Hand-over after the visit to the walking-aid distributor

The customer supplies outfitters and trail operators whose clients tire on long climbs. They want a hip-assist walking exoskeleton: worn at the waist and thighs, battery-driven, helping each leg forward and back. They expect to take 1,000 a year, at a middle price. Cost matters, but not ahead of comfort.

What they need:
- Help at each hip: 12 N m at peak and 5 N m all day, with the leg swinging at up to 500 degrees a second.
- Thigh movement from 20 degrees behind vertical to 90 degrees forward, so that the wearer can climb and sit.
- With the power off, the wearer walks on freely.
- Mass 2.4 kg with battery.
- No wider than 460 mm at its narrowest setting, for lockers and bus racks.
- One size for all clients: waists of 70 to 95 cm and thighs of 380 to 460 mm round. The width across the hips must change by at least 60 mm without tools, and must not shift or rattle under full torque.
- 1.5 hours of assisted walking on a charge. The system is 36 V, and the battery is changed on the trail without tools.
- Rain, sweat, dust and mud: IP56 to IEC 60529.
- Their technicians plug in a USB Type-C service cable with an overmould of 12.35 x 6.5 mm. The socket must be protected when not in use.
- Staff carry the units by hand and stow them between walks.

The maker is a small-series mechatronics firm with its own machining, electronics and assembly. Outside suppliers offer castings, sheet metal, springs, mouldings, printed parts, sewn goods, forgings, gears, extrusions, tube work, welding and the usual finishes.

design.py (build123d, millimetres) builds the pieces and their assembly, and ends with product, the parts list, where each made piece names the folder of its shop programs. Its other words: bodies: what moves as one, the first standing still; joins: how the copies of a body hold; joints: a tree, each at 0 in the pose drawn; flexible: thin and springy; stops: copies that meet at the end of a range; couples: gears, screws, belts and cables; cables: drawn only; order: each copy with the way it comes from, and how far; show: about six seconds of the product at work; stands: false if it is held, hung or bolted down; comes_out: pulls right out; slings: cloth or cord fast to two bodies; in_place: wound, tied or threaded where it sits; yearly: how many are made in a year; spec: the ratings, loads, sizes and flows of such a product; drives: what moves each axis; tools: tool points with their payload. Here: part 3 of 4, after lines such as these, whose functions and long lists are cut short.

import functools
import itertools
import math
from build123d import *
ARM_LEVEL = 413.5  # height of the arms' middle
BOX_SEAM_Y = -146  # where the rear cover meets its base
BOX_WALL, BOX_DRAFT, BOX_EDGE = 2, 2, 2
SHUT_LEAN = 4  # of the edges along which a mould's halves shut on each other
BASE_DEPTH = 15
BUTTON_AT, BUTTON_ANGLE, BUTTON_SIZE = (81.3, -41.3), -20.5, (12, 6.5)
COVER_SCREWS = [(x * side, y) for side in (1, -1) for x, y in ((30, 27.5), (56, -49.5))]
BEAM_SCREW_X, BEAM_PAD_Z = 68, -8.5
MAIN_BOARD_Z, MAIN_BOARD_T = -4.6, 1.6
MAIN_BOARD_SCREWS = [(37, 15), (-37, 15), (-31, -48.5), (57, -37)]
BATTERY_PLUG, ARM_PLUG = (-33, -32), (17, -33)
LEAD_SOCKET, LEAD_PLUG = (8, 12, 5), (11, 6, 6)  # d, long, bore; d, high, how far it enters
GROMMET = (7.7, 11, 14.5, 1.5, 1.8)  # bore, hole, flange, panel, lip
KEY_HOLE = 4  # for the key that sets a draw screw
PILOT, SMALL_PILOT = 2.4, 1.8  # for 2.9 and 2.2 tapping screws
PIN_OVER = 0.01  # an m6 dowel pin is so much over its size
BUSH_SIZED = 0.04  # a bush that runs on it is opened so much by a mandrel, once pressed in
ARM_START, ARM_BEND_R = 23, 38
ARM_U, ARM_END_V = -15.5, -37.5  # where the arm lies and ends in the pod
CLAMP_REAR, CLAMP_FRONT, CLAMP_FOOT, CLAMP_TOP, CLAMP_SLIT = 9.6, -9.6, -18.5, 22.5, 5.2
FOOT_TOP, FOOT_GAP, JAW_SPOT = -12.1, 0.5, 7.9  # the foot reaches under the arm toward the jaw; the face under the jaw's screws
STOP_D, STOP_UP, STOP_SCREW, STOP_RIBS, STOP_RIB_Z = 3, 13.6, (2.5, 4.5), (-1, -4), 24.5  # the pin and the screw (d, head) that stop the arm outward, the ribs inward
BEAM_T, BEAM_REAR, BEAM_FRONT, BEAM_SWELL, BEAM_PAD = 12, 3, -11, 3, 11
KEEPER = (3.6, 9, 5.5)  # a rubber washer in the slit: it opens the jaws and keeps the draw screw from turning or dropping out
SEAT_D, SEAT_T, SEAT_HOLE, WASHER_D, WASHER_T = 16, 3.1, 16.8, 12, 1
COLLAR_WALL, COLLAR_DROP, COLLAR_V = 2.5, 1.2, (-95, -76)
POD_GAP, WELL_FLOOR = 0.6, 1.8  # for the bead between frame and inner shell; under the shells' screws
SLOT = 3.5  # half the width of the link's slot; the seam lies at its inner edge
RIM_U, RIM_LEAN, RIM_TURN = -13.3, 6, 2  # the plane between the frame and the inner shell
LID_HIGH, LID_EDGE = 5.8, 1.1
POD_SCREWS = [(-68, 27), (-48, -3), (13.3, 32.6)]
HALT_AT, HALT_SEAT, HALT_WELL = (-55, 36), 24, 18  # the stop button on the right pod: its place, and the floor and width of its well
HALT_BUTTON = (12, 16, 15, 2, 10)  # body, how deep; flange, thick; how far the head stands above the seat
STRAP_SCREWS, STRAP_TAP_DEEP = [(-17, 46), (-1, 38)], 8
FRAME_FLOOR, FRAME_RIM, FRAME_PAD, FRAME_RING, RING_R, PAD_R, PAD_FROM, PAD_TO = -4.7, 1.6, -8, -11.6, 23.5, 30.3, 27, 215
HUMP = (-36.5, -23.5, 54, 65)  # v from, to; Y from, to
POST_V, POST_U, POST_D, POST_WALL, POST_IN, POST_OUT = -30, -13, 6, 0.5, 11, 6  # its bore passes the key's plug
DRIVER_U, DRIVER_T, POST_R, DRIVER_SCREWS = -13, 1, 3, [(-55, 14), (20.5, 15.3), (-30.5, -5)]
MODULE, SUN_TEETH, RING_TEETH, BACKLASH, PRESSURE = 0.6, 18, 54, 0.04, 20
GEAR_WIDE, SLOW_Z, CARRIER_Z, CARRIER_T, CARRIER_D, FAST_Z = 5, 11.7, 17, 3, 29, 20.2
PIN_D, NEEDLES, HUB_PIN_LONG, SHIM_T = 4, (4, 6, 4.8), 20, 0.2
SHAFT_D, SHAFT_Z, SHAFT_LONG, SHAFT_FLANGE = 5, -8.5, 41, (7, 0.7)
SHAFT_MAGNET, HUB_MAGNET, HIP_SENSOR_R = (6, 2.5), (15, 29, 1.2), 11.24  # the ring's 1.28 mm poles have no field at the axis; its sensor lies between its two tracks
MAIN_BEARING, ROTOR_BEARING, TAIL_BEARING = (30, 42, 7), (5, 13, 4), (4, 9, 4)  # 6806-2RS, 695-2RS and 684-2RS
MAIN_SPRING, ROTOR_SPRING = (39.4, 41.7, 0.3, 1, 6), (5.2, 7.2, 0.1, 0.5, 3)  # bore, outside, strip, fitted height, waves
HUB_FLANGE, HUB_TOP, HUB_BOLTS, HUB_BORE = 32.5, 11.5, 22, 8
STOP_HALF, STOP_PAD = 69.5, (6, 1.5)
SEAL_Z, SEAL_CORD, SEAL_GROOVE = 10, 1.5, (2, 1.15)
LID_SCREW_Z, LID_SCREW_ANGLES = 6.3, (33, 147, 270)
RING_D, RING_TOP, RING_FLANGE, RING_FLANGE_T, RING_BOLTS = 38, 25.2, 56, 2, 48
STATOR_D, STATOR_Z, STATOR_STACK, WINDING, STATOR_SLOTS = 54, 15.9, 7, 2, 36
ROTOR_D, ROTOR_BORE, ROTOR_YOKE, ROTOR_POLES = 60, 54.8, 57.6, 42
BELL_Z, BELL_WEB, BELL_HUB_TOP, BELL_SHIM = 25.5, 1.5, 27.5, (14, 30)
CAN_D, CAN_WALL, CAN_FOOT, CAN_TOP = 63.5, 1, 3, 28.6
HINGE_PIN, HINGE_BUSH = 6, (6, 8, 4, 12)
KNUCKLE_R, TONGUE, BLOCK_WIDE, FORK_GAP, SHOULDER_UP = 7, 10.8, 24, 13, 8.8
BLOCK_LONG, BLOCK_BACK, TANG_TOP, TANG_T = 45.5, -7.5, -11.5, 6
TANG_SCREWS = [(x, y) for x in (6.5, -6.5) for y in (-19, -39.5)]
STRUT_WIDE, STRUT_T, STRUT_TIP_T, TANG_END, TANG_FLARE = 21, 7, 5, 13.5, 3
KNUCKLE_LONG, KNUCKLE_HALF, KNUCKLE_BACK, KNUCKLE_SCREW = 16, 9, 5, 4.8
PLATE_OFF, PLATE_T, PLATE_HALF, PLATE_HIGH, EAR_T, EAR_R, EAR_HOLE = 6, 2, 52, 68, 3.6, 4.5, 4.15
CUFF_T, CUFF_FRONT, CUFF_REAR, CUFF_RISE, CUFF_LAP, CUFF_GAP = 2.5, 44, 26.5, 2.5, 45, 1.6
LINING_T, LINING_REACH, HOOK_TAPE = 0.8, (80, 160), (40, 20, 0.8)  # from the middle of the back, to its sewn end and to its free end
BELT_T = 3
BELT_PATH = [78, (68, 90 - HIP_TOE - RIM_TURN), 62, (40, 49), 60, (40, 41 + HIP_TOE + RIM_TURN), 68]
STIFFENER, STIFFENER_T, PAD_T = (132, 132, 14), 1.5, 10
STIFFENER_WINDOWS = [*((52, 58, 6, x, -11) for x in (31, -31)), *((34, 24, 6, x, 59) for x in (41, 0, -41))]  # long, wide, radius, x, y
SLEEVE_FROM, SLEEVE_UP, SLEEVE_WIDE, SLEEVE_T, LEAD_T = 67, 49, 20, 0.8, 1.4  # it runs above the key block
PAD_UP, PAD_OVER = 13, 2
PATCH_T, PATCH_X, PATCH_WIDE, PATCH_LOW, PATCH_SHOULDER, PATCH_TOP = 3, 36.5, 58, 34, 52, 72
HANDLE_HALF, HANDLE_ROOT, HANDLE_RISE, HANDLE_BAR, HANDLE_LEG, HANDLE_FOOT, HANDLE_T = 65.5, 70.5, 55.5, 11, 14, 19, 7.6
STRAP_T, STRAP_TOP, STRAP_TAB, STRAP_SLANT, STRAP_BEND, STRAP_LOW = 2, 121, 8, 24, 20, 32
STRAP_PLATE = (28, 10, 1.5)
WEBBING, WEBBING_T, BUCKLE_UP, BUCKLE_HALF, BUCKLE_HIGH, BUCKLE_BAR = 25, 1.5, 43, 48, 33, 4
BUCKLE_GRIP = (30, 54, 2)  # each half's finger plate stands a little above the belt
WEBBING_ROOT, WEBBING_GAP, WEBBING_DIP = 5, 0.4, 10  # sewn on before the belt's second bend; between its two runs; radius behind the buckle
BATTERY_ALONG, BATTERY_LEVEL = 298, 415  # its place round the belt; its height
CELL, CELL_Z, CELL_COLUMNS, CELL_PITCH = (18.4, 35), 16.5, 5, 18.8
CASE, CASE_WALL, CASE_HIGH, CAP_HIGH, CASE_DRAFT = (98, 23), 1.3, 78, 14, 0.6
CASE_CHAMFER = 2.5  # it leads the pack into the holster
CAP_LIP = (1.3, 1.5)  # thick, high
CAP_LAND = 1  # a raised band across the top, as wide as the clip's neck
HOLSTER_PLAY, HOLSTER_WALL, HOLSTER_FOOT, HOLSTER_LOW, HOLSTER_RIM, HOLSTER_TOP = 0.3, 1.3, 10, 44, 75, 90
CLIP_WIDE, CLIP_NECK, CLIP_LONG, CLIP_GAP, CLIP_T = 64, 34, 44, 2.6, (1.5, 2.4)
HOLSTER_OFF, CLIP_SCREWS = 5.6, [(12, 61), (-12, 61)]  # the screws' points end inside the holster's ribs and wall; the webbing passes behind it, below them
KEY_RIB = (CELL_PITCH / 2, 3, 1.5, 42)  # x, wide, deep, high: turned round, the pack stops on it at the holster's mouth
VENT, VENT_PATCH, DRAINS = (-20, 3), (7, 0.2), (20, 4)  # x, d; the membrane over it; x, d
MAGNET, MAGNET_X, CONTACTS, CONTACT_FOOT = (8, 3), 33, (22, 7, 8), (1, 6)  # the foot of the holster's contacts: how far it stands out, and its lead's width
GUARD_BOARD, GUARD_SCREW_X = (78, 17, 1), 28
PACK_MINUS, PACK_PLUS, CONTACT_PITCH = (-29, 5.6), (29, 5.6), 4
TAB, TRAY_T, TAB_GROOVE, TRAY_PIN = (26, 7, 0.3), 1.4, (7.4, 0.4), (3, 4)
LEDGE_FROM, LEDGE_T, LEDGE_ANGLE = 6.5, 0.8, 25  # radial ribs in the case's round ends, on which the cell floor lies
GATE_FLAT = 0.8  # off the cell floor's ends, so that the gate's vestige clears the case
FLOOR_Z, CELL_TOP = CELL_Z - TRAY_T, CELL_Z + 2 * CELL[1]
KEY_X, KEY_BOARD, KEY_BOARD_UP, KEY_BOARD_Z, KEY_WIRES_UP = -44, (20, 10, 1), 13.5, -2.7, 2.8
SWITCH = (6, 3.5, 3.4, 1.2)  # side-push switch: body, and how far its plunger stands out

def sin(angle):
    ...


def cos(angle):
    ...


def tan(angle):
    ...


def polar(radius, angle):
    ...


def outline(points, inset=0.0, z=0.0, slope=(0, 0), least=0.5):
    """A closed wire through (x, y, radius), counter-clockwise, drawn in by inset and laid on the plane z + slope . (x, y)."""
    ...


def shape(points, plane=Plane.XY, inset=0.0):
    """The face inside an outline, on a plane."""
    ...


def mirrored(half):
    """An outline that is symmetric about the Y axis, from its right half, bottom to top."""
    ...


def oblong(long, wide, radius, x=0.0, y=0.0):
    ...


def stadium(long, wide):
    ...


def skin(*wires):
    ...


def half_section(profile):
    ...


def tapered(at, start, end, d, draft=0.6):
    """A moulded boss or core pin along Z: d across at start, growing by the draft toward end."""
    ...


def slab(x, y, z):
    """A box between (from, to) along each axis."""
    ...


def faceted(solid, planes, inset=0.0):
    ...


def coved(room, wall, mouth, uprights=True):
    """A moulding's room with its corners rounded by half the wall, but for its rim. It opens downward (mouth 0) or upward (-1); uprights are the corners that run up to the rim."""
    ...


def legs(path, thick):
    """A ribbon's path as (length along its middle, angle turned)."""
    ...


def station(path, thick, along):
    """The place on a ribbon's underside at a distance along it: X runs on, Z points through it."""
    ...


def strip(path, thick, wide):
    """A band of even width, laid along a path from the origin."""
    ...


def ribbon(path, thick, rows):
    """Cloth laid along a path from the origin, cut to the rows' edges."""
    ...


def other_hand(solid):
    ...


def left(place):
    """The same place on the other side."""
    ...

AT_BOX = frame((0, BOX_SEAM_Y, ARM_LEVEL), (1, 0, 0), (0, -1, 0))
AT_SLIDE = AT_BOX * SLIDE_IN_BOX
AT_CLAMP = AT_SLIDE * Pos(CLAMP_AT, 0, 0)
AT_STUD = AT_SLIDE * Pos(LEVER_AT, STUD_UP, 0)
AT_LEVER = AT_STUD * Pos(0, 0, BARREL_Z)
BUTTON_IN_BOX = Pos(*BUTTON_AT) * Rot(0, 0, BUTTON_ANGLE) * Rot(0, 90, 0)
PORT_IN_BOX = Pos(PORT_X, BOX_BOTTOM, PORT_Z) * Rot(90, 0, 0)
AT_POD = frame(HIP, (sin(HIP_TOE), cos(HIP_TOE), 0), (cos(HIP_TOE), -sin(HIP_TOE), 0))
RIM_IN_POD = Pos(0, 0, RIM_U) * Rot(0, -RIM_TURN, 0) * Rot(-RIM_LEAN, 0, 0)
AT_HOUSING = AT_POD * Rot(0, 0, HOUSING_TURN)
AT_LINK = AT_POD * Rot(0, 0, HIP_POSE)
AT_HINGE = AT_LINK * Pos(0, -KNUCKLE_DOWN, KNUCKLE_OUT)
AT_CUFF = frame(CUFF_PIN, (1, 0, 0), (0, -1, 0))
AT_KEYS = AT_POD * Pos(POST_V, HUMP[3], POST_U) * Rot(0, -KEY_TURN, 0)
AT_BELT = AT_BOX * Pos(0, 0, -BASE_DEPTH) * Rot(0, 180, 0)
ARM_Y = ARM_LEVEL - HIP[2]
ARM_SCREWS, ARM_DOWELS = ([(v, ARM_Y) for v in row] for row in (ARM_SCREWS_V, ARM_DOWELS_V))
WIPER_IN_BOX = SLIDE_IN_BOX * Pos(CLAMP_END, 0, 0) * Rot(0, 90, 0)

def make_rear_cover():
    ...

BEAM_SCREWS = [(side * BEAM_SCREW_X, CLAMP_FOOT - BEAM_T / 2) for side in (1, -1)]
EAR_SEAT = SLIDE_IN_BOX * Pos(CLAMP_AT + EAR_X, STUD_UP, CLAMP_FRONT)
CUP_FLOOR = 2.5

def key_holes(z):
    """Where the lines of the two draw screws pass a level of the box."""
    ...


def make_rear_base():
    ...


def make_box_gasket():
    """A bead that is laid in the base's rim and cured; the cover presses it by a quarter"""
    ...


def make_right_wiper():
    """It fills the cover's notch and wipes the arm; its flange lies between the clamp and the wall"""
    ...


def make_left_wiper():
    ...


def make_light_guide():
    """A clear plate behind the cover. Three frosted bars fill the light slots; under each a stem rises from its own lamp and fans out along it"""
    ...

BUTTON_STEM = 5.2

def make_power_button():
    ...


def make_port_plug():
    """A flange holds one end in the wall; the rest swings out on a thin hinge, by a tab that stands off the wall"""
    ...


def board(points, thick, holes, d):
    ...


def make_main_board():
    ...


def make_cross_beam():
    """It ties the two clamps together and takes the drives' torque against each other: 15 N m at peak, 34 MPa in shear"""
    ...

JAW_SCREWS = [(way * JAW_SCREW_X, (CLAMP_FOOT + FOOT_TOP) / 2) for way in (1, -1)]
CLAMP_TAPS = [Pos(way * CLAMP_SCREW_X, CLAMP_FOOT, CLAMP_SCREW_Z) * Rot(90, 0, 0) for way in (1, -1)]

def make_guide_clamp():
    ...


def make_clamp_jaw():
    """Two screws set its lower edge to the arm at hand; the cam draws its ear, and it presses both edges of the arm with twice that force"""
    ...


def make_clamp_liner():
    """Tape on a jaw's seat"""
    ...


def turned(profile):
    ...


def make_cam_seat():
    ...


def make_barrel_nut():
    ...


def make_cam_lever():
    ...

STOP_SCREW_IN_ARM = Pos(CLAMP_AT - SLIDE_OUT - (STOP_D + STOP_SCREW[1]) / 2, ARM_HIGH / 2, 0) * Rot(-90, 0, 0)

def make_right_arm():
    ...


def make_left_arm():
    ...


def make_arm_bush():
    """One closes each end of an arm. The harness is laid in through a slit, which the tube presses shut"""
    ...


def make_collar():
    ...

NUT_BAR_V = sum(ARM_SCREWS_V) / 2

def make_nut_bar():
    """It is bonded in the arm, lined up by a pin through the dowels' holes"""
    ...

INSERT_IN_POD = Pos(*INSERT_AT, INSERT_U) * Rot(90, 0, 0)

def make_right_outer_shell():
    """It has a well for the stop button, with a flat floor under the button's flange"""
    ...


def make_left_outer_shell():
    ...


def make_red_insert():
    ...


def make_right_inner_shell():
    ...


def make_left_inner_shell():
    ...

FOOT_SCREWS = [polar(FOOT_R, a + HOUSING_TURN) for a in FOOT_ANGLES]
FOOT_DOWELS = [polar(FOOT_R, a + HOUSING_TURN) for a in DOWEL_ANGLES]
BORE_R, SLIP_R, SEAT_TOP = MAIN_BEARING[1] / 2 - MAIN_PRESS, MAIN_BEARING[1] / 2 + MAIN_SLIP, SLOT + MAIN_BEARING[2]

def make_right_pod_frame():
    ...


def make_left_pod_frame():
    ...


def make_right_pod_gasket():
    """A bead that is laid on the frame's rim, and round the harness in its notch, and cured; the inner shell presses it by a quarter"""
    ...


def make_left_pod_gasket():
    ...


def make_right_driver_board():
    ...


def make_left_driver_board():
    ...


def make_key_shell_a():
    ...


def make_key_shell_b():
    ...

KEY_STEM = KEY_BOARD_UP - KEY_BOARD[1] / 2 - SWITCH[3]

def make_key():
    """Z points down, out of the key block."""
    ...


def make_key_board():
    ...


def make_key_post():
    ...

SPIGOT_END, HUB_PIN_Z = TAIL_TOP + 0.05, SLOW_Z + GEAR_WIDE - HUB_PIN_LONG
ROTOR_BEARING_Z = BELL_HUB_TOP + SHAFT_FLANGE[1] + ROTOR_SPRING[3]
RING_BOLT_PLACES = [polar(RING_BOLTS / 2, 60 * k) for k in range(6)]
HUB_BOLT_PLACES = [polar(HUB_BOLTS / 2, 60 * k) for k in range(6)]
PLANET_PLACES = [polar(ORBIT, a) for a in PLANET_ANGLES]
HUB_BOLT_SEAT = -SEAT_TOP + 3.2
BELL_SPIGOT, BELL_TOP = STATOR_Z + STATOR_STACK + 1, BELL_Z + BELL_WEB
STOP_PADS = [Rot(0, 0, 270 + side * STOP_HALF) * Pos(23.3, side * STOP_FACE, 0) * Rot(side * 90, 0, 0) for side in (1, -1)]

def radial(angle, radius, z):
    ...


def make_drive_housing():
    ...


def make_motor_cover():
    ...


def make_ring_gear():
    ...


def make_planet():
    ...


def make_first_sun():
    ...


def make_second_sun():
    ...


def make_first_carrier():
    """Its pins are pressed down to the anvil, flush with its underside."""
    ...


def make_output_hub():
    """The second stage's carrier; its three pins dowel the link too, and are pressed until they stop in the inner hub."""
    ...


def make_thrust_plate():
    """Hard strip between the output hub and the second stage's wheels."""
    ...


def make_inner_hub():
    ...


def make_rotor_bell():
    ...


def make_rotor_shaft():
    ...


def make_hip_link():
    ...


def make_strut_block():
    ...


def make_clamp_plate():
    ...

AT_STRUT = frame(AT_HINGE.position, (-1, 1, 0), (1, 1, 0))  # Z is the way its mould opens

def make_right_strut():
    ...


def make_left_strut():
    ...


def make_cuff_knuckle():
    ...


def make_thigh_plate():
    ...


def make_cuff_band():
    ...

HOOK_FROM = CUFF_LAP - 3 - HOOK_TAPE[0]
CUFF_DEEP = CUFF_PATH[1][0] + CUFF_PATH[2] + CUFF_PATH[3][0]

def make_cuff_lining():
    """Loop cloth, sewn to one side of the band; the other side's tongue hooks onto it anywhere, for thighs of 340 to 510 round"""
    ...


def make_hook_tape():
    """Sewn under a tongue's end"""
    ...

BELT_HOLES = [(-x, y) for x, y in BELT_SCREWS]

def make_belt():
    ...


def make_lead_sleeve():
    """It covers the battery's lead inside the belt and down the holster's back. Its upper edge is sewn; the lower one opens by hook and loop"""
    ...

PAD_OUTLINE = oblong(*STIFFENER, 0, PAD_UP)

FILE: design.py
def make_stiffener():
    with BuildPart() as plate:
        extrude(shape(PAD_OUTLINE), STIFFENER_T)
        with Locations(*BELT_HOLES):
            Hole(3.2 / 2)
        for window in STIFFENER_WINDOWS:
            extrude(shape(oblong(*window)), STIFFENER_T, mode=Mode.SUBTRACT)
    return plate.part


PAD_HOLES = [*((*at, 7) for at in BELT_HOLES), (-BATTERY_PLUG[0], BATTERY_PLUG[1], LEAD_PLUG[0] + 1)]


def make_lumbar_pad():
    """Mesh-faced foam; the screw heads and the lead's plug lie deep in its holes"""
    with BuildPart() as pad:
        extrude(shape(oblong(STIFFENER[0], STIFFENER[1] + 2 * PAD_OVER, STIFFENER[2], 0, PAD_UP - PAD_OVER)), PAD_T)
        for x, y, d in PAD_HOLES:
            with Locations((x, y)):
                Hole(d / 2)
    return pad.part


PATCH_PATH = [BELT_PATH[0] - PATCH_X, (BELT_PATH[1][0] + PATCH_T, 22)]
PATCH_ROWS = [(0, PATCH_LOW + 4, PATCH_SHOULDER - 4), (1, PATCH_LOW + 1.5, PATCH_SHOULDER - 1), (4, PATCH_LOW, PATCH_SHOULDER + 3), (PATCH_WIDE / 2 - HANDLE_LEG / 2, PATCH_LOW, PATCH_TOP)]
PATCH_ROWS += [(PATCH_WIDE - s, low, high) for s, low, high in reversed(PATCH_ROWS)]


@functools.cache
def make_left_patch():
    with BuildPart() as patch:
        add(ribbon(PATCH_PATH, PATCH_T, PATCH_ROWS))
    return patch.part


def make_right_patch():
    return other_hand(make_left_patch())


LEG_TOP = HANDLE_ROOT + 0.5
LEG_ENDS = [Plane((0, LEG_TOP, 0), z_dir=(0, cos(SHUT_LEAN), way * sin(SHUT_LEAN))) for way in (1, -1)]


def make_handle():
    with BuildPart() as handle:
        with BuildLine() as arch:
            EllipticalCenterArc((0, HANDLE_ROOT), HANDLE_HALF, HANDLE_RISE, start_angle=0, arc_size=180)
        with BuildSketch(Plane((HANDLE_HALF, HANDLE_ROOT, 0), (1, 0, 0), (0, 1, 0))):
            Ellipse(HANDLE_BAR / 2, HANDLE_T / 2 - 0.1)
        sweep(path=arch.line)
        for side in (1, -1):
            leg = mirrored([(HANDLE_FOOT / 2, -HANDLE_T / 2, 0.5), (HANDLE_LEG / 2 - 0.5, HANDLE_T / 2, 1.5)])
            add(faceted(Solid.extrude(shape(leg, Plane((side * HANDLE_HALF, PATCH_LOW, 0), (1, 0, 0), (0, 1, 0))), (0, LEG_TOP + 1 - PATCH_LOW, 0)), LEG_ENDS))
    return handle.part


# The side strap hangs from the belt, slants out, and lies on the pod's inner face.
STRAP_PLANE = AT_POD * Rot(0, -RIM_TURN, 0)
BELT_SIDE_U = (STRAP_PLANE.inverse() * left(AT_BELT * station(BELT_PATH, BELT_T, 200))).position.Z
AT_STRAP = STRAP_PLANE * Pos(0, STRAP_TOP, BELT_SIDE_U) * Rot(0, 0, -90)


def strap_path():
    """The slant is as long as it takes to reach the pod's inner face."""
    path = lambda slant: [STRAP_TAB, (STRAP_BEND, STRAP_SLANT), slant, (STRAP_BEND, RIM_LEAN - STRAP_SLANT), 100]
    face = AT_POD * RIM_IN_POD * Pos(0, 0, -LID_HIGH * cos(RIM_LEAN) * cos(RIM_TURN) - STRAP_T)
    off = (face.inverse() * AT_STRAP * station(path(10), STRAP_T, 100)).position.Z
    return path(10 - off / sin(STRAP_SLANT - RIM_LEAN))


STRAP_ROWS = [(0, -34, 6), (8, -34, 9), (36, -32, 23), (58, -31, 30), (STRAP_TOP - STRAP_LOW, -30, 10), (STRAP_TOP - STRAP_LOW + 4, -26, 5)]
STRAP_SEATS = [AT_POD * RIM_IN_POD * Pos(*at, -LID_HIGH * cos(RIM_LEAN) * cos(RIM_TURN) - STRAP_T) for at in STRAP_SCREWS]


def strap_holes():
    """In the flat: (along, across, d)."""
    start = sum(long for long, _ in legs(strap_path()[:-1], STRAP_T))
    places = [((AT_STRAP * station(strap_path(), STRAP_T, start)).inverse() * seat).position for seat in STRAP_SEATS]
    return [(start + p.X, p.Y, 3.4) for p in places]


@functools.cache
def make_right_side_strap():
    with BuildPart() as strap:
        add(ribbon(strap_path(), STRAP_T, STRAP_ROWS))
        for along, across, d in strap_holes():
            with Locations(station(strap_path(), STRAP_T, along) * Pos(0, across)):
                Cylinder(d / 2, 3 * STRAP_T, mode=Mode.SUBTRACT)
    return strap.part


def make_left_side_strap():
    return other_hand(make_right_side_strap())


STRAP_PITCH = math.dist(*STRAP_SCREWS)


def make_strap_plate():
    return board(oblong(*STRAP_PLATE[:2], 4), STRAP_PLATE[2], [(STRAP_PITCH / 2, 0), (-STRAP_PITCH / 2, 0)], 3.4)


BELT_FRONT = station(BELT_PATH, BELT_T, 400).position.Z
BUCKLE_BAR_X = BUCKLE_HALF - BUCKLE_BAR / 2
WEBBING_FROM = sum(long for long, _ in legs(BELT_PATH[:3], BELT_T)) - WEBBING_ROOT


def webbing_path():
    """Along the belt, round the buckle's bar, and back on top of itself."""
    (side_r, side), between, (front_r, front) = BELT_PATH[3:6]
    to_bar = station(BELT_PATH, BELT_T, sum(long for long, _ in legs(BELT_PATH[:6], BELT_T))).position.X - BUCKLE_BAR_X
    span, outer = 2 * WEBBING_DIP - WEBBING_T, 2 * WEBBING_T + WEBBING_GAP
    dip = math.degrees(math.acos(1 - (BUCKLE_BAR - WEBBING_GAP) / span))
    return [WEBBING_ROOT, (side_r + WEBBING_T, side), between, (front_r + WEBBING_T, front), to_bar, (BUCKLE_BAR / 2 + WEBBING_T, -180), BUCKLE_BAR,
            (WEBBING_DIP, -dip), (WEBBING_DIP, dip), to_bar - BUCKLE_BAR - span * sin(dip), (front_r + outer, -front), between, (side_r + outer, -side / 2), WEBBING_ROOT]


def make_buckle_strap():
    with BuildPart() as strap:
        add(strip(webbing_path(), WEBBING_T, WEBBING))
    return strap.part


# ---------------------------------------------------------------- Battery and holster
def case_ring(inset, z):
    return outline(stadium(*CASE), inset - z * tan(CASE_DRAFT), z)


def case_skin(inset):
    return skin(case_ring(0.4 * inset + CASE_CHAMFER, inset), case_ring(inset, CASE_CHAMFER + 0.4 * inset), case_ring(inset, CASE_HIGH + (inset > 0)))


def cap_ring(inset, z):
    return outline(stadium(*CASE), inset - CASE_HIGH * tan(CASE_DRAFT) + z * tan(1), CASE_HIGH + z)


def cap_hollow(thinner=0.0):
    return skin(*(cap_ring(CASE_WALL + CAP_LIP[0] - thinner, z) for z in (-CAP_LIP[1] - 1, CAP_HIGH - CASE_WALL + thinner)))


MAGNET_PLACES = [(MAGNET_X, 0), (-MAGNET_X, 0)]
GUARD_SCREWS = [(GUARD_SCREW_X, 0), (-GUARD_SCREW_X, 0)]
CELL_X = [(k - (CELL_COLUMNS - 1) / 2) * CELL_PITCH for k in range(CELL_COLUMNS)]


def key_way(grow):
    """The groove in the pack's back, or grown by the wall its ridge inside the case."""
    x, wide, deep, high = KEY_RIB
    section = lambda z: outline(oblong(wide + 2 * grow + 2 * (high - z) * tan(CASE_DRAFT), 2 * (deep + grow), CASE_WALL / 2 + grow, x, -CASE[1] / 2 - z * tan(CASE_DRAFT)), z=z)
    return skin(section(-1), section(high + grow))


def case_room():
    """The key's groove stands into it as a ridge, and four ribs carry the cell floor."""
    room = coved(case_skin(CASE_WALL), CASE_WALL, -1)
    ledge = skin(*(outline(oblong(12, LEDGE_T, 0, LEDGE_FROM + 6), (z - FLOOR_Z) * tan(0.6), z) for z in (1, FLOOR_Z)))
    ledges = [Rot(0, 0, end) * Pos((CASE[0] - CASE[1]) / 2, 0) * Rot(0, 0, way * LEDGE_ANGLE) * ledge for end in (0, 180) for way in (1, -1)]
    for inner, top in ((key_way(CASE_WALL), KEY_RIB[3] + CASE_WALL), *((rib, FLOOR_Z) for rib in ledges)):
        walls, room = room.shell(), (room - inner).solid()
        roots = [e for e in room.edges() if (e @ 0.5).Z < top - 0.1 and max(faces.distance_to(e @ 0.5) for faces in (walls, inner.shell())) < 1e-3]
        room = room.fillet(CASE_WALL / 2, roots)
    return room


def make_battery_case():
    with BuildPart() as case:
        add(case_skin(0))
        fillet(case.edges().filter_by_position(Axis.Z, 0, CASE_CHAMFER + 0.1).filter_by(Plane.XY), 1.5 * CASE_WALL)
        add(case_room(), mode=Mode.SUBTRACT)
        add([tapered(at, MAGNET[1] + 1.2, 1, MAGNET[0] + 2.6, 1) for at in MAGNET_PLACES])
        extrude(shape(stadium(*CONTACTS[:2]), inset=-CASE_WALL), CASE_WALL + 1.5)  # the contacts are bonded and sealed in this collar
        add(key_way(0), mode=Mode.SUBTRACT)
        with Locations(*MAGNET_PLACES):
            Cylinder(MAGNET[0] / 2 + 0.05, 2 * MAGNET[1], mode=Mode.SUBTRACT)
        with Locations((VENT[0], 0)):
            Cylinder(VENT[1] / 2, 3 * CASE_WALL, mode=Mode.SUBTRACT)
        extrude(shape(stadium(*CONTACTS[:2]), inset=-0.05), CONTACTS[2], mode=Mode.SUBTRACT)
    return case.part


def make_battery_cap():
    with BuildPart() as cap:
        add(skin(cap_ring(0, 0), cap_ring(0, CAP_HIGH)))
        fillet(cap.edges().group_by(Axis.Z)[-1], 2.5)
        add(skin(*(outline(oblong(CLIP_NECK, CASE[1] - 3.5, 1.5), inset, CASE_HIGH + CAP_HIGH + z) for inset, z in ((0, -0.5), (0.6, CAP_LAND)))))
        add(skin(cap_ring(CASE_WALL + 0.1, -CAP_LIP[1]), cap_ring(CASE_WALL + 0.05, 0)))  # it centres the cap for the ultrasonic weld
        add(cap_hollow(), mode=Mode.SUBTRACT)
    return cap.part


def make_cell_tab():
    with BuildPart() as tab:
        extrude(shape(oblong(*TAB[:2], 1)), TAB[2])
    return tab.part


TRAY_PIN_Y = math.sqrt(((CELL[0] + TRAY_PIN[0]) / 2 + 0.1) ** 2 - (CELL_PITCH / 2) ** 2)
TRAY_PINS = [(x + CELL_PITCH / 2, side * TRAY_PIN_Y) for x in CELL_X[:-1] for side in (1, -1)]
WIRE_X, WIRE_Y = CELL_X[-1] - CELL_PITCH / 2, 8.2


def cell_tray(inset):
    """A plate under Z = 0 with a groove for the tabs, and pins that keep the cells apart."""
    with BuildPart() as tray:
        extrude(shape(stadium(*CASE), inset=inset), -TRAY_T)
        add([tapered(at, TRAY_PIN[1], 0, TRAY_PIN[0] - 0.1) for at in TRAY_PINS])
        extrude(shape(oblong(CELL_PITCH * CELL_COLUMNS - 6, TAB_GROOVE[0], 1)), -TAB_GROOVE[1], mode=Mode.SUBTRACT)
    return tray.part


def make_cell_floor():
    """The cells stand on it and the board hangs under it, so that all is wired before it goes into the case"""
    board_top = CONTACTS[2] + GUARD_BOARD[2] - CELL_Z
    with BuildPart() as floor:
        add(cell_tray(CASE_WALL))
        Box(CASE[0] - 2 * (CASE_WALL + GATE_FLAT), CASE[1], 4 * TRAY_PIN[1], mode=Mode.INTERSECT)
        add([tapered(at, board_top, -TRAY_T + 0.2, 4.4, 1) for at in GUARD_SCREWS])
        add([tapered(at, -TRAY_T, board_top - 1, SMALL_PILOT - 0.1) for at in GUARD_SCREWS], mode=Mode.SUBTRACT)
        for x, side in ((WIRE_X, 1), (WIRE_X, -1), (-WIRE_X, 1), (KEY_RIB[0], -1)):  # for the leads, and the key
            extrude(shape(oblong(7, 6, 0.5, x, side * (WIRE_Y + 2))), -TRAY_T, mode=Mode.SUBTRACT)
    return floor.part


def make_cell_spacer():
    return cell_tray(CASE_WALL + CAP_LIP[0] - 0.3)


CUSHION_T = 4


def make_cell_cushion():
    with BuildPart() as cushion:
        extrude(shape(stadium(CELL_PITCH * CELL_COLUMNS - 8, CELL[0] - 4)), CUSHION_T)
    return cushion.part


def make_protection_board():
    return board(oblong(*GUARD_BOARD[:2], 2), GUARD_BOARD[2], GUARD_SCREWS, 2.4)


def holster_skin(inset):
    wide = inset - HOLSTER_PLAY - HOLSTER_WALL
    return skin(case_ring(wide + 4 - 0.1 * inset, inset - HOLSTER_FOOT), case_ring(wide, 0.2 * inset - 1), case_ring(wide, HOLSTER_TOP + 1 + inset))


def above_holster():
    """The holster is high at the belt and low outside; the clip's neck rises from its back."""
    rim = [(-40, HOLSTER_RIM), (1, HOLSTER_RIM, 4), (9, HOLSTER_LOW, 4), (40, HOLSTER_LOW), (40, 130), (-40, 130)]
    neck = shape(mirrored([(CLIP_NECK / 2 + 1, HOLSTER_RIM), (CLIP_NECK / 2, HOLSTER_TOP, 1)]), Plane.XZ.offset(CASE[1] / 2))
    return Solid.extrude(shape(rim, Plane.YZ.offset(-90)), (180, 0, 0)) - Solid.extrude(neck, (0, -40, 0))


def holster_back(z):
    return -CASE[1] / 2 - HOLSTER_PLAY - HOLSTER_WALL - z * tan(CASE_DRAFT)


BELT_Y = holster_back(CLIP_SCREWS[0][1]) - HOLSTER_OFF  # the belt's outer face


def tongue_faces(z):
    """The y of the clip's face toward the wearer, and of its face on the belt."""
    inner = BELT_Y - CLIP_GAP + (z - CLIP_SCREWS[0][1]) * tan(CASE_DRAFT)
    return inner - CLIP_T[1] + (CLIP_T[1] - CLIP_T[0]) * (HOLSTER_TOP - z) / CLIP_LONG, inner


CLIP_SEATS = [Pos(x, tongue_faces(z)[0], z) * Rot(90, 0, 0) for x, z in CLIP_SCREWS]


def holster_rib():
    x, wide, deep, high = KEY_RIB
    wide -= 2 * HOLSTER_PLAY
    section = lambda z, wide: outline(oblong(wide, deep + 0.5, CASE_WALL / 2 - HOLSTER_PLAY, x, holster_back(z) + HOLSTER_WALL + (deep - 0.5) / 2), z=z)
    rib = skin(*(section(z, wide + 2 * (high - z) * tan(CASE_DRAFT)) for z in (-HOLSTER_FOOT, high - 1)))
    return rib & holster_skin(HOLSTER_WALL / 4)


def lead_groove(grow):
    """In the holster's underside; the lead is bonded in it."""
    return skin(*(outline(oblong(CONTACT_FOOT[1] + 2 * grow + more, 20, 0, 0, -10), z=z) for z, more in ((-HOLSTER_FOOT - 1, 0.4), (grow - CONTACTS[2], 0.2))))


def clip_bridge():
    """Its section; it runs into the tongue and the holster's back with a round of half its thickness."""
    tongue, back, under, root = tongue_faces(HOLSTER_TOP)[1] - 0.05, holster_back(HOLSTER_TOP) + 0.05, HOLSTER_TOP - CLIP_T[1], CLIP_T[1] / 2
    arch = [(back + 0.1, under - 2 * root), (back, under, root), (tongue, under, root), (tongue - 0.1, under - 2 * root)]
    return shape([(tongue - 0.7, HOLSTER_TOP), (back + 0.7, HOLSTER_TOP), *arch], Plane.YZ)


def holster_blank():
    floor = 0.5 - HOLSTER_FOOT
    section = lambda x, wide, y, z: outline(oblong(wide, y[1] - y[0], 0.5, x, sum(y) / 2), z=z)
    with BuildPart() as holster:
        add(holster_skin(0))
        add(coved(holster_skin(HOLSTER_WALL), HOLSTER_WALL, -1), mode=Mode.SUBTRACT)
        # The clip reaches over the belt; two screws pinch the belt between its tongue and two ribs on the holster's back.
        add(skin(*(section(0, wide, tongue_faces(z), z) for wide, z in ((CLIP_WIDE - 3, HOLSTER_TOP - CLIP_LONG), (CLIP_WIDE, HOLSTER_TOP)))))
        extrude(clip_bridge(), CLIP_NECK / 2 + 2, both=True)
        for x, level in CLIP_SCREWS:
            add(skin(*(section(x, wide, (holster_back(z) - HOLSTER_OFF, holster_back(z) + 0.8), z) for wide, z in ((4.4, level - 4), (5.2, HOLSTER_TOP - 1)))))
        add(above_holster(), mode=Mode.SUBTRACT)
        add([*(tapered(at, 0, floor, MAGNET[0] + 3, 1) for at in MAGNET_PLACES), holster_rib()])
        add(skin(*(outline(stadium(*CONTACTS[:2]), inset, z) for inset, z in ((-CONTACT_FOOT[0] - 1.4, floor), (-CONTACT_FOOT[0] - 1.3, 1.3 - CONTACTS[2]), (-1.5, 2.5 - CONTACTS[2]), (-1.3, -1)))))
        add(lead_groove(1.2) & holster_skin(HOLSTER_WALL / 4))
        add([tapered(at, floor + 1.1, 1, MAGNET[0] - 2.2, 1) for at in MAGNET_PLACES], mode=Mode.SUBTRACT)
        with Locations(*MAGNET_PLACES):
            Cylinder(MAGNET[0] / 2 + 0.05, 2 * MAGNET[1], mode=Mode.SUBTRACT)
        # The contacts come in from below with their lead on, and stop on their foot.
        add([skin(outline(stadium(*CONTACTS[:2]), -0.12, -HOLSTER_FOOT), outline(stadium(*CONTACTS[:2]), -0.02, 0)), lead_groove(0)], mode=Mode.SUBTRACT)
        extrude(shape(stadium(*CONTACTS[:2]), Plane.XY.offset(-CONTACTS[2]), -CONTACT_FOOT[0] - 0.05), -HOLSTER_FOOT, mode=Mode.SUBTRACT)
        with Locations(*((way * DRAINS[0], 0, -HOLSTER_FOOT) for way in (1, -1))):
            Cylinder(DRAINS[1] / 2, 4 * HOLSTER_WALL, mode=Mode.SUBTRACT)
    return holster.part


def make_holster():
    with BuildPart() as holster:
        add(holster_blank())
        with Locations(*CLIP_SEATS):
            Cylinder(2.4 / 2, 2 * CLIP_GAP, mode=Mode.SUBTRACT)
            Cylinder(SMALL_PILOT / 2 - 0.05, 30, mode=Mode.SUBTRACT)
    return holster.part


AT_BATTERY = AT_BELT * station(BELT_PATH, BELT_T, BATTERY_ALONG) * Pos(0, BATTERY_LEVEL - ARM_LEVEL, BELT_Y) * Rot(-90, 0, 0)


# ---------------------------------------------------------------- Bought parts
def screw(d, long, head, socket=0.0):
    """head: its half section from the shank outward and up; the shank points to -Z."""
    with BuildPart() as piece:
        revolve(half_section([(0, -long), (d / 2, -long, 0.12 * d), *head, (0, head[-1][1])]), Axis.Z)
        with BuildSketch(Plane.XY.offset(head[-1][1])):
            if socket:
                RegularPolygon(socket / 2, 6, major_radius=False)
            else:
                Rectangle(0.9 * d, 0.22 * d)
                Rectangle(0.22 * d, 0.9 * d)
        extrude(amount=-0.4 * d, mode=Mode.SUBTRACT)
    return piece.part


def make_cap_screw(d, long):
    head, key = {2.5: (4.5, 2), 3: (5.5, 2.5), 4: (7, 3)}[d]
    return screw(d, long, [(d / 2, 0), (head / 2, 0), (head / 2, 0.9 * d), (head / 2 - 0.1 * d, d)], key)


def make_button_screw(d, long):
    head, high, key = {2.5: (4.7, 1.4, 1.5), 3: (5.7, 1.65, 2), 4: (7.6, 2.2, 2.5)}[d]
    return screw(d, long, [(d / 2, 0), (head / 2, 0), (head / 2, 0.15 * high), (0.45 * head, 0.45 * high), (0.37 * head, 0.78 * high), (0.26 * head, high)], key)


def make_countersunk_screw(d, long):
    return screw(d, long, [(d / 2, -0.62 * d), (1.12 * d, 0)], {2.5: 1.5, 3: 2}[d])


def make_grommet():
    """Its groove takes a panel that lies under Z = 0."""
    bore, hole, flange, panel, lip = GROMMET[0] / 2, GROMMET[1] / 2, GROMMET[2] / 2, *GROMMET[3:]
    return turned([(bore, -panel - lip, 0.3), (flange, -panel - lip, 0.6), (flange, -panel, 0.4), (hole, -panel), (hole, 0), (flange, 0, 0.4), (flange, lip, 0.6), (bore, lip, 0.3)])


def make_tapping_screw(d, long):
    head, high = 1.9 * d, 0.83 * d
    with BuildPart() as piece:
        add(screw(d, long, [(d / 2, 0), (head / 2, 0), (head / 2, 0.55 * high), (0.33 * head, high)]))
        revolve(half_section([(0.1 * d, -long), (d, -long), (d, 0.8 * d - long), (d / 2, 0.8 * d - long)]), Axis.Z, mode=Mode.SUBTRACT)
    return piece.part


def make_dowel(d, long):
    r = (d + PIN_OVER) / 2
    return turned([(0, 0), (r, 0, 0.1 * d), (r, long, 0.1 * d), (0, long)])


def make_ring(bore, outer, high, edge=0.0):
    return turned([(bore / 2, 0), (outer / 2, 0, edge), (outer / 2, high, edge), (bore / 2, high)] if edge else [(bore / 2, 0), (outer / 2, 0), (outer / 2, high), (bore / 2, high)])


def make_disc(d, high, edge=0.15):
    return turned([(0, 0), (d / 2, 0, edge), (d / 2, high, edge), (0, high)])


def make_inner_ring(bore, outer, wide):
    land = (bore + 0.32 * (outer - bore)) / 2
    return turned([(bore / 2, 0, 0.3), (land, 0), (land, wide), (bore / 2, wide, 0.3)])


def make_outer_ring(bore, outer, wide):
    """With its seals, which lie a little below the faces."""
    lip, land = (bore + 0.32 * (outer - bore)) / 2 + 0.05, (outer - 0.32 * (outer - bore)) / 2
    return turned([(lip, 0.3), (land, 0.3), (land, 0), (outer / 2, 0, 0.3), (outer / 2, wide, 0.3), (land, wide), (land, wide - 0.3), (lip, wide - 0.3)])


def make_flanged_bush():
    bore, outer, long, flange = HINGE_BUSH
    r = (bore + BUSH_SIZED) / 2
    return turned([(r, 1 - long), (outer / 2, 1 - long, 0.3), (outer / 2, 0), (flange / 2, 0), (flange / 2, 1), (r, 1, 0.4)])


def make_wave_spring(bore, outer, thick, high, waves):
    level = lambda angle: (high - thick) / 2 + ((high - thick) / 2 + 0.1) * cos(waves * angle)
    section = lambda angle: Wire.make_polygon([(*polar(d / 2, angle), level(angle) + z) for d, z in ((bore, 0), (outer, 0), (outer, thick), (bore, thick))])
    with BuildPart() as spring:
        add([skin(*(section(start + 7.5 * k) for k in range(25))) for start in (0, 180)])
    return spring.part


def make_o_ring(bore):
    with BuildPart() as ring:
        Torus((bore + SEAL_CORD) / 2, SEAL_CORD / 2)
    return ring.part


def make_blanking_plug():
    """Its head lies on Z = 0; a barb holds behind the wall."""
    r = KEY_HOLE / 2 + 0.1
    return turned([(0, -BOX_WALL - 1.5), (r - 0.5, -BOX_WALL - 1.5), (r + 0.4, -BOX_WALL), (r, -BOX_WALL), (r, 0), (r + 1, 0), (r + 1, 0.8, 0.4), (0, 0.8)])


def make_lead_socket():
    """It stands on the board at Z = 0."""
    d, long, bore = LEAD_SOCKET
    return turned([(0, 0), (d / 2, 0), (d / 2, long, 0.5), (bore / 2, long, 0.3), (bore / 2, long - LEAD_PLUG[2]), (0, long - LEAD_PLUG[2])])


def make_lead_plug():
    """Its head lies on the socket's mouth at Z = 0, and the lead leaves it sideways."""
    (d, high, deep), r = LEAD_PLUG, LEAD_SOCKET[2] / 2
    return turned([(0, -deep), (r, -deep, 0.4), (r, 0), (d / 2, 0), (d / 2, high, 1), (0, high)])


def make_stop_button():
    """Its flange lies on Z = 0."""
    d, deep, flange, thick, high = HALT_BUTTON
    return turned([(0, -deep), (d / 2, -deep, 0.5), (d / 2, 0), (flange / 2, 0), (flange / 2, thick, 0.4), (d / 2, thick), (d / 2, high, 1), (0, high)])


def make_stator():
    """A stack of laminations with a coil on each tooth."""
    with BuildPart() as stator:
        revolve(half_section([(RING_D / 2, 0, 0.3), (STATOR_D / 2, 0), (STATOR_D / 2, STATOR_STACK), (RING_D / 2, STATOR_STACK)]), Axis.Z)
        with Locations((0, 0, STATOR_STACK / 2)), PolarLocations((RING_D + STATOR_D) / 4 + 0.6, STATOR_SLOTS):
            Box(5, 3.2, STATOR_STACK + 2 * WINDING)
    return stator.part


def make_rotor_magnets():
    """A steel ring lined with magnets; the bell's spigot enters its free end."""
    with BuildPart() as rotor:
        revolve(half_section([(ROTOR_BORE / 2, STATOR_Z - 1), (ROTOR_D / 2, STATOR_Z - 1), (ROTOR_D / 2, RING_TOP), (ROTOR_YOKE / 2, RING_TOP, 0.3), (ROTOR_YOKE / 2, BELL_SPIGOT - 0.2), (ROTOR_BORE / 2, BELL_SPIGOT - 0.2)]), Axis.Z)
        with Locations((0, 0, STATOR_Z + STATOR_STACK / 2)), PolarLocations(ROTOR_BORE / 2, ROTOR_POLES):
            Box(2.2, 0.6, STATOR_STACK + 4, mode=Mode.SUBTRACT)
    return rotor.part


def make_switch():
    """Its plunger points to -Y, with its tip at the origin; it stands on Z = 0."""
    wide, deep, high, plunger = SWITCH
    with BuildPart() as switch:
        add(slab((-wide / 2, wide / 2), (plunger, plunger + deep), (0, high)))
        add(slab((-1.4, 1.4), (0, plunger), (high / 2 - 0.7, high / 2 + 0.7)))
    return switch.part


def make_cell():
    radius, long = CELL[0] / 2, CELL[1]
    return turned([(0, 0), (radius, 0, 0.4), (radius, long - 0.5, 0.4), (4.5, long - 0.5), (4.5, long), (0, long)])


def make_contacts(way):
    """One half of the spring-pin connector; its face lies on Z = 0."""
    with BuildPart() as half:
        extrude(shape(stadium(*CONTACTS[:2])), way * CONTACTS[2])
        if way < 0:
            extrude(shape(stadium(*CONTACTS[:2]), Plane.XY.offset(-CONTACTS[2]), -CONTACT_FOOT[0]), CONTACTS[2] - HOLSTER_FOOT)
        with GridLocations(CONTACT_PITCH, 0, 4, 1):
            Cylinder(1, 1 if way > 0 else 0.9, mode=Mode.SUBTRACT if way > 0 else Mode.ADD)
    return half.part


def make_buckle_half(upper):
    """Half of the magnetic buckle, with a bar for the webbing at +X; the two tongues lie one on the other."""
    with BuildPart() as half:
        extrude(shape(oblong(BUCKLE_HALF + 14, BUCKLE_HIGH, 3, BUCKLE_HALF / 2 - 7)), 7)
        extrude(shape(oblong(*BUCKLE_GRIP[:2], 2, BUCKLE_HALF - BUCKLE_GRIP[0] / 2)), BUCKLE_GRIP[2])
        add(slab((-15, 14.1), (-30, 30), (-1, 3.5) if upper else (3.5, 8)), mode=Mode.SUBTRACT)
        add(slab((BUCKLE_BAR_X - 6, BUCKLE_HALF + 1), (-WEBBING / 2 - 0.5, WEBBING / 2 + 0.5), (-1, 8)), mode=Mode.SUBTRACT)
        with Locations((BUCKLE_BAR_X, 0, WEBBING_T + BUCKLE_BAR / 2)):
            Cylinder(BUCKLE_BAR / 2 - 0.05, WEBBING + 2, rotation=(90, 0, 0))
    return half.part


# ---------------------------------------------------------------- Places
def right(place):
    return place


SIDES = (right, left)
FLIP = Rot(180, 0, 0)
BOARD_TOP = MAIN_BOARD_Z + MAIN_BOARD_T
SWITCH_IN_BOX = Pos(*BUTTON_AT, BOARD_TOP) * Rot(0, 0, BUTTON_ANGLE + 90) * Pos(0, BUTTON_STEM)
AT_BEAM = Pos(0, BOX_SEAM_Y, ARM_LEVEL + CLAMP_FOOT - BEAM_T)
AT_SEAT = AT_STUD * Pos(0, 0, CLAMP_REAR)
AT_WIPER = AT_BOX * WIPER_IN_BOX
AT_LEAD_SOCKET = AT_BOX * Pos(*BATTERY_PLUG, MAIN_BOARD_Z) * FLIP
AT_DRIVER = AT_POD * Pos(0, 0, DRIVER_U) * Rot(0, 180, 0)
AT_KEY_BOARD = AT_KEYS * Pos(KEY_X, KEY_BOARD_UP, KEY_BOARD_Z)
AT_PLANETS = [AT_LINK * Pos(*at) for at in PLANET_PLACES]

PLANET_PHASE = Rot(0, 0, 180 / SUN_TEETH)
AT_BAND = AT_CUFF * Pos(0, 0, PLATE_OFF + PLATE_T)
AT_CUFF_BACK = AT_BAND * Pos(0, CUFF_RISE, CUFF_DEEP - CUFF_T) * Rot(0, 180, 0)
AT_PATCH = AT_BELT * Pos(PATCH_X, 0, -PATCH_T)
AT_BUCKLE = AT_BELT * Pos(0, BUCKLE_UP, BELT_FRONT)
AT_WEBBING = AT_BELT * station(BELT_PATH, BELT_T, WEBBING_FROM) * Pos(0, BUCKLE_UP, -WEBBING_T)
STRAP_LINE = Vector(STRAP_SCREWS[1]) - Vector(STRAP_SCREWS[0])
AT_STRAP_PLATE = STRAP_SEATS[0] * Pos(STRAP_LINE / 2) * Rot(0, 0, math.degrees(math.atan2(STRAP_LINE.Y, STRAP_LINE.X))) * FLIP
CELL_PLACES = [Pos(x, 0, CELL_Z + (row + k % 2) * CELL[1]) * Rot(180 * (k % 2), 0, 0) for k, x in enumerate(CELL_X) for row in (0, 1)]
TAB_PLACES = [Pos(x + CELL_PITCH / 2, 0, CELL_Z - TAB[2] if k % 2 else CELL_TOP) for k, x in enumerate(CELL_X[:-1])]


def both(piece, *places):
    """Copies at these places of the right side, then at those of the left."""
    return [side(place) * piece for side in SIDES for place in places]


if __name__ == "__main__":
    tapping, small_tapping = make_tapping_screw(2.9, 13), make_tapping_screw(2.2, 6.5)
    switch, cell, tab, magnet, webbing = make_switch(), make_cell(), make_cell_tab(), make_disc(*MAGNET), make_buckle_strap()
    key_shell_a, key_shell_b = make_key_shell_a(), make_key_shell_b()
    main_seats = [AT_LINK * Pos(0, 0, z) for z in (SLOT, -SEAT_TOP)]
    planet_seats = [at * Pos(0, 0, z) * PLANET_PHASE for z in (SLOW_Z, FAST_Z) for at in AT_PLANETS]
    assembly = Compound(children=[
        AT_BOX * make_rear_base(),  # Rear base-1
        AT_BOX * make_rear_cover(),  # Rear cover-1
        AT_BOX * make_light_guide(),  # Light guide-1
        AT_BOX * BUTTON_IN_BOX * make_power_button(),  # Power button-1
        AT_BOX * PORT_IN_BOX * make_port_plug(),  # Port plug-1
        AT_BOX * Pos(0, 0, MAIN_BOARD_Z) * make_main_board(),  # Main board-1
        AT_BOX * SWITCH_IN_BOX * switch,  # Power switch-1
        *[AT_BOX * Pos(*at, BOARD_TOP) * small_tapping for at in MAIN_BOARD_SCREWS],  # Board screw
        *[AT_BOX * Pos(*at, -BOX_WALL) * FLIP * tapping for at in COVER_SCREWS],  # Cover screw
        AT_BOX * make_box_gasket(),  # Box gasket-1
        AT_WIPER * make_right_wiper(),  # Right wiper-1
        left(AT_WIPER) * make_left_wiper(),  # Left wiper-1
        *[AT_BOX * Pos(*at, -BASE_DEPTH) * FLIP * make_blanking_plug() for at in key_holes(BOX_WALL / 2 - BASE_DEPTH)],  # Blanking plug
        AT_BOX * Pos(*BATTERY_PLUG, BOX_WALL - BASE_DEPTH) * make_grommet(),  # Lead grommet-1
        AT_LEAD_SOCKET * make_lead_socket(),  # Lead socket-1
        AT_LEAD_SOCKET * Pos(0, 0, LEAD_SOCKET[1]) * make_lead_plug(),  # Lead plug-1
        AT_BEAM * make_cross_beam(),  # Cross beam-1
        *[AT_BOX * Pos(*at, BEAM_PAD_Z - CUP_FLOOR) * FLIP * make_button_screw(4, 10) for at in BEAM_SCREWS],  # Beam screw
        *both(make_guide_clamp(), AT_CLAMP),  # Guide clamp
        *both(make_clamp_jaw(), AT_CLAMP),  # Clamp jaw
        *both(make_clamp_liner(), AT_CLAMP * FLIP, AT_CLAMP),  # Clamp liner
        *both(make_button_screw(3, 16), *(AT_CLAMP * Pos(*at, JAW_SPOT) for at in JAW_SCREWS)),  # Jaw screw
        *both(make_dowel(STOP_D, 16), AT_CLAMP * Pos(0, STOP_UP, CLAMP_FRONT)),  # Stop pin
        *both(make_cap_screw(4, 18), *(AT_CLAMP * tap * Pos(0, 0, BEAM_T) for tap in CLAMP_TAPS)),  # Clamp screw
        *both(make_cap_screw(3, 10), AT_BOX * EAR_SEAT * Pos(0, 0, -CUP_FLOOR) * FLIP),  # Ear screw
        *both(make_cap_screw(STOP_SCREW[0], 4), AT_SLIDE * STOP_SCREW_IN_ARM),  # Stop screw
        *both(make_button_screw(4, 35), AT_STUD * Pos(0, 0, CLAMP_FRONT) * FLIP),  # Draw screw
        *both(make_ring(*KEEPER), AT_STUD * Pos(0, 0, -KEEPER[2] / 2)),  # Screw keeper
        *both(make_cam_seat(), AT_SEAT),  # Cam seat
        *both(make_o_ring(14), AT_SEAT * Pos(0, 0, SEAT_T / 2)),  # Seat O-ring
        *both(make_ring(4.3, WASHER_D, WASHER_T), AT_SEAT * Pos(0, 0, SEAT_T)),  # Cam washer
        *both(make_barrel_nut(), AT_LEVER * Rot(0, 90, 0)),  # Barrel nut
        *both(make_cam_lever(), AT_LEVER),  # Cam lever
        AT_SLIDE * make_right_arm(),  # Right arm-1
        left(AT_SLIDE) * make_left_arm(),  # Left arm-1
        *both(make_collar(), AT_POD * Pos(sum(COLLAR_V) / 2, ARM_Y, ARM_U)),  # Collar
        *both(make_nut_bar(), AT_POD * Pos(NUT_BAR_V, ARM_Y, ARM_U)),  # Nut bar
        *both(make_button_screw(4, 16), *(AT_POD * Pos(*at, -SLOT) for at in ARM_SCREWS)),  # Arm screw
        *both(make_dowel(PIN_D, 10), *(AT_POD * Pos(*at, -SLOT) * FLIP for at in ARM_DOWELS)),  # Arm dowel
        *both(make_arm_bush(), AT_SLIDE * Pos(ARM_START, 0) * Rot(0, 90, 0), AT_POD * Pos(ARM_END_V, ARM_Y, ARM_U) * Rot(0, -90, 0)),  # Arm bush
        AT_POD * make_right_pod_frame(),  # Right pod frame-1
        left(AT_POD) * make_left_pod_frame(),  # Left pod frame-1
        AT_POD * make_right_pod_gasket(),  # Right pod gasket-1
        left(AT_POD) * make_left_pod_gasket(),  # Left pod gasket-1
        AT_POD * make_right_outer_shell(),  # Right outer shell-1
        left(AT_POD) * make_left_outer_shell(),  # Left outer shell-1
        AT_POD * make_right_inner_shell(),  # Right inner shell-1
        left(AT_POD) * make_left_inner_shell(),  # Left inner shell-1
        AT_POD * INSERT_IN_POD * make_red_insert(),  # Red insert-1
        left(AT_POD * INSERT_IN_POD) * Rot(0, 0, 180) * make_red_insert(),  # Red insert-2
        AT_POD * Pos(*HALT_AT, HALT_SEAT) * make_stop_button(),  # Stop button-1
        *both(tapping, *(AT_POD * Pos(*at, FRAME_FLOOR - WELL_FLOOR) * FLIP for at in POD_SCREWS)),  # Shell screw
        AT_DRIVER * make_right_driver_board(),  # Right driver board-1
        left(AT_DRIVER) * make_left_driver_board(),  # Left driver board-1
        *both(make_button_screw(2.5, 6), *(AT_POD * Pos(*at, DRIVER_U - DRIVER_T) * FLIP for at in DRIVER_SCREWS)),  # Driver screw
        *both(make_key_post(), AT_POD * Pos(POST_V, HUMP[3] - POST_IN, POST_U) * Rot(-90, 0, 0)),  # Key post
        *[place * key_shell_a for place in (AT_KEYS, left(AT_KEYS * Rot(0, 180, 0)))],  # Key shell A
        *[place * key_shell_b for place in (AT_KEYS * Rot(0, 180, 0), left(AT_KEYS))],  # Key shell B
        *both(make_key(), AT_KEYS * Pos(KEY_X, 0) * Rot(90, 0, 0)),  # Key
        *both(make_key_board(), AT_KEY_BOARD),  # Key board
        *both(switch, AT_KEY_BOARD * Pos(0, KEY_STEM - KEY_BOARD_UP, KEY_BOARD[2])),  # Key switch
        *both(make_drive_housing(), AT_HOUSING),  # Drive housing
        *both(make_cap_screw(3, 12), *(AT_POD * Pos(*at, FRAME_PAD) * FLIP for at in FOOT_SCREWS)),  # Foot screw
        *both(make_dowel(3, 10), *(AT_POD * Pos(*at, -SLOT - 4) for at in FOOT_DOWELS)),  # Foot dowel
        *both(make_disc(*STOP_PAD), *(AT_HOUSING * pad for pad in STOP_PADS)),  # Stop pad
        *both(make_ring_gear(), AT_HOUSING),  # Ring gear
        *both(make_countersunk_screw(2.5, 8), *(AT_HOUSING * Pos(*at, HUB_TOP + RING_FLANGE_T) for at in RING_BOLT_PLACES)),  # Ring screw
        *both(make_stator(), AT_HOUSING * Pos(0, 0, STATOR_Z)),  # Stator
        *both(make_o_ring(59), AT_HOUSING * Pos(0, 0, SEAL_Z)),  # O-ring
        *both(make_motor_cover(), AT_HOUSING),  # Motor cover
        *both(make_button_screw(2.5, 5), *(AT_HOUSING * radial(a, CAN_D / 2, LID_SCREW_Z) for a in LID_SCREW_ANGLES)),  # Motor cover screw
        *both(make_outer_ring(*MAIN_BEARING), *main_seats),  # Output bearing outer ring
        *both(make_inner_ring(*MAIN_BEARING), *main_seats),  # Output bearing inner ring
        *both(make_wave_spring(*MAIN_SPRING), AT_POD * Pos(0, 0, SEAT_TOP)),  # Output spring
        *both(make_outer_ring(*ROTOR_BEARING), AT_LINK * Pos(0, 0, ROTOR_BEARING_Z)),  # Rotor bearing outer ring
        *both(make_inner_ring(*ROTOR_BEARING), AT_LINK * Pos(0, 0, ROTOR_BEARING_Z)),  # Rotor bearing inner ring
        *both(make_outer_ring(*TAIL_BEARING), AT_LINK * Pos(0, 0, SHAFT_Z)),  # Tail bearing outer ring
        *both(make_inner_ring(*TAIL_BEARING), AT_LINK * Pos(0, 0, SHAFT_Z)),  # Tail bearing inner ring
        *both(make_wave_spring(*ROTOR_SPRING), AT_LINK * Pos(0, 0, ROTOR_BEARING_Z - ROTOR_SPRING[3])),  # Rotor spring
        *both(make_ring(*BELL_SHIM, SHIM_T), AT_LINK * Pos(0, 0, BELL_Z - SHIM_T)),  # Bell shim
        *both(make_rotor_shaft(), AT_LINK * Pos(0, 0, SHAFT_Z)),  # Rotor shaft
        *both(make_rotor_bell(), AT_LINK),  # Rotor bell
        *both(make_rotor_magnets(), AT_LINK),  # Rotor
        *both(make_first_sun(), AT_LINK * Pos(0, 0, FAST_Z)),  # First sun
        *both(make_disc(*SHAFT_MAGNET), AT_LINK * Pos(0, 0, SHAFT_Z) * FLIP),  # Rotor angle magnet
        *both(make_first_carrier(), AT_LINK * Pos(0, 0, CARRIER_Z)),  # First carrier
        *both(make_second_sun(), AT_LINK * Pos(0, 0, SLOW_Z)),  # Second sun
        *both(make_dowel(PIN_D, 8), *(at * Pos(0, 0, CARRIER_Z) for at in AT_PLANETS)),  # Carrier pin
        *both(make_planet(), *planet_seats),  # Planet
        *both(make_ring(NEEDLES[0] + BUSH_SIZED, *NEEDLES[1:], 0.2), *(seat * Pos(0, 0, (GEAR_WIDE - NEEDLES[2]) / 2) for seat in planet_seats)),  # Planet needles
        *both(make_thrust_plate(), AT_LINK * Pos(0, 0, HUB_TOP)),  # Thrust plate
        *both(make_output_hub(), AT_LINK),  # Output hub
        *both(make_dowel(PIN_D, HUB_PIN_LONG), *(at * Pos(0, 0, HUB_PIN_Z) for at in AT_PLANETS)),  # Hub pin
        *both(make_inner_hub(), AT_LINK),  # Inner hub
        *both(make_cap_screw(3, 16), *(AT_LINK * Pos(*at, HUB_BOLT_SEAT) * FLIP for at in HUB_BOLT_PLACES)),  # Hub screw
        *both(make_ring(*HUB_MAGNET), AT_LINK * Pos(0, 0, -SEAT_TOP) * FLIP),  # Hip angle magnet
        *both(make_hip_link(), AT_LINK),  # Hip link
        *both(make_dowel(HINGE_PIN, BLOCK_WIDE), AT_HINGE * Pos(-BLOCK_WIDE / 2, 0) * Rot(0, 90, 0)),  # Hinge pin
        *both(make_flanged_bush(), *(AT_HINGE * Pos(way * FORK_GAP / 2, 0) * Rot(0, -way * 90, 0) for way in (1, -1))),  # Hinge bush
        *both(make_strut_block(), AT_HINGE),  # Strut block
        *both(make_clamp_plate(), AT_HINGE),  # Clamp plate
        *both(make_countersunk_screw(3, 16), *(AT_HINGE * Pos(*at, BLOCK_BACK) * FLIP for at in TANG_SCREWS)),  # Strut screw
        AT_STRUT * make_right_strut(),  # Right strut-1
        left(AT_STRUT) * make_left_strut(),  # Left strut-1
        *both(make_cuff_knuckle(), AT_CUFF),  # Cuff knuckle
        *both(make_button_screw(3, 12), *(AT_CUFF * Pos(0, y, -KNUCKLE_BACK - STRUT_TIP_T) * FLIP for y in (KNUCKLE_SCREW, -KNUCKLE_SCREW))),  # Knuckle screw
        *both(make_dowel(PIN_D, 24), AT_CUFF * Pos(-12, 0) * Rot(0, 90, 0)),  # Cuff pin
        *both(make_thigh_plate(), AT_CUFF),  # Thigh plate
        *both(make_cuff_band(), AT_BAND),  # Cuff band
        *both(make_cuff_lining(), AT_CUFF_BACK * Pos(0, 0, HOOK_TAPE[2])),  # Cuff lining
        *both(make_hook_tape(), *(AT_CUFF_BACK * Rot(0, 0, turn) * Pos(HOOK_FROM, (CUFF_REAR + CUFF_GAP / 2) / 2) for turn in (0, 180))),  # Hook tape
        AT_BELT * make_belt(),  # Belt-1
        AT_BELT * Pos(0, 0, BELT_T) * make_stiffener(),  # Stiffener-1
        AT_BELT * Pos(0, 0, BELT_T + STIFFENER_T) * make_lumbar_pad(),  # Lumbar pad-1
        *[AT_BELT * Pos(*at, BELT_T + STIFFENER_T) * make_tapping_screw(2.9, 9.5) for at in BELT_HOLES],  # Belt screw
        AT_BELT * Pos(SLEEVE_FROM, 0, BELT_T) * make_lead_sleeve(),  # Lead sleeve-1
        AT_PATCH * make_left_patch(),  # Left patch-1
        left(AT_PATCH) * make_right_patch(),  # Right patch-1
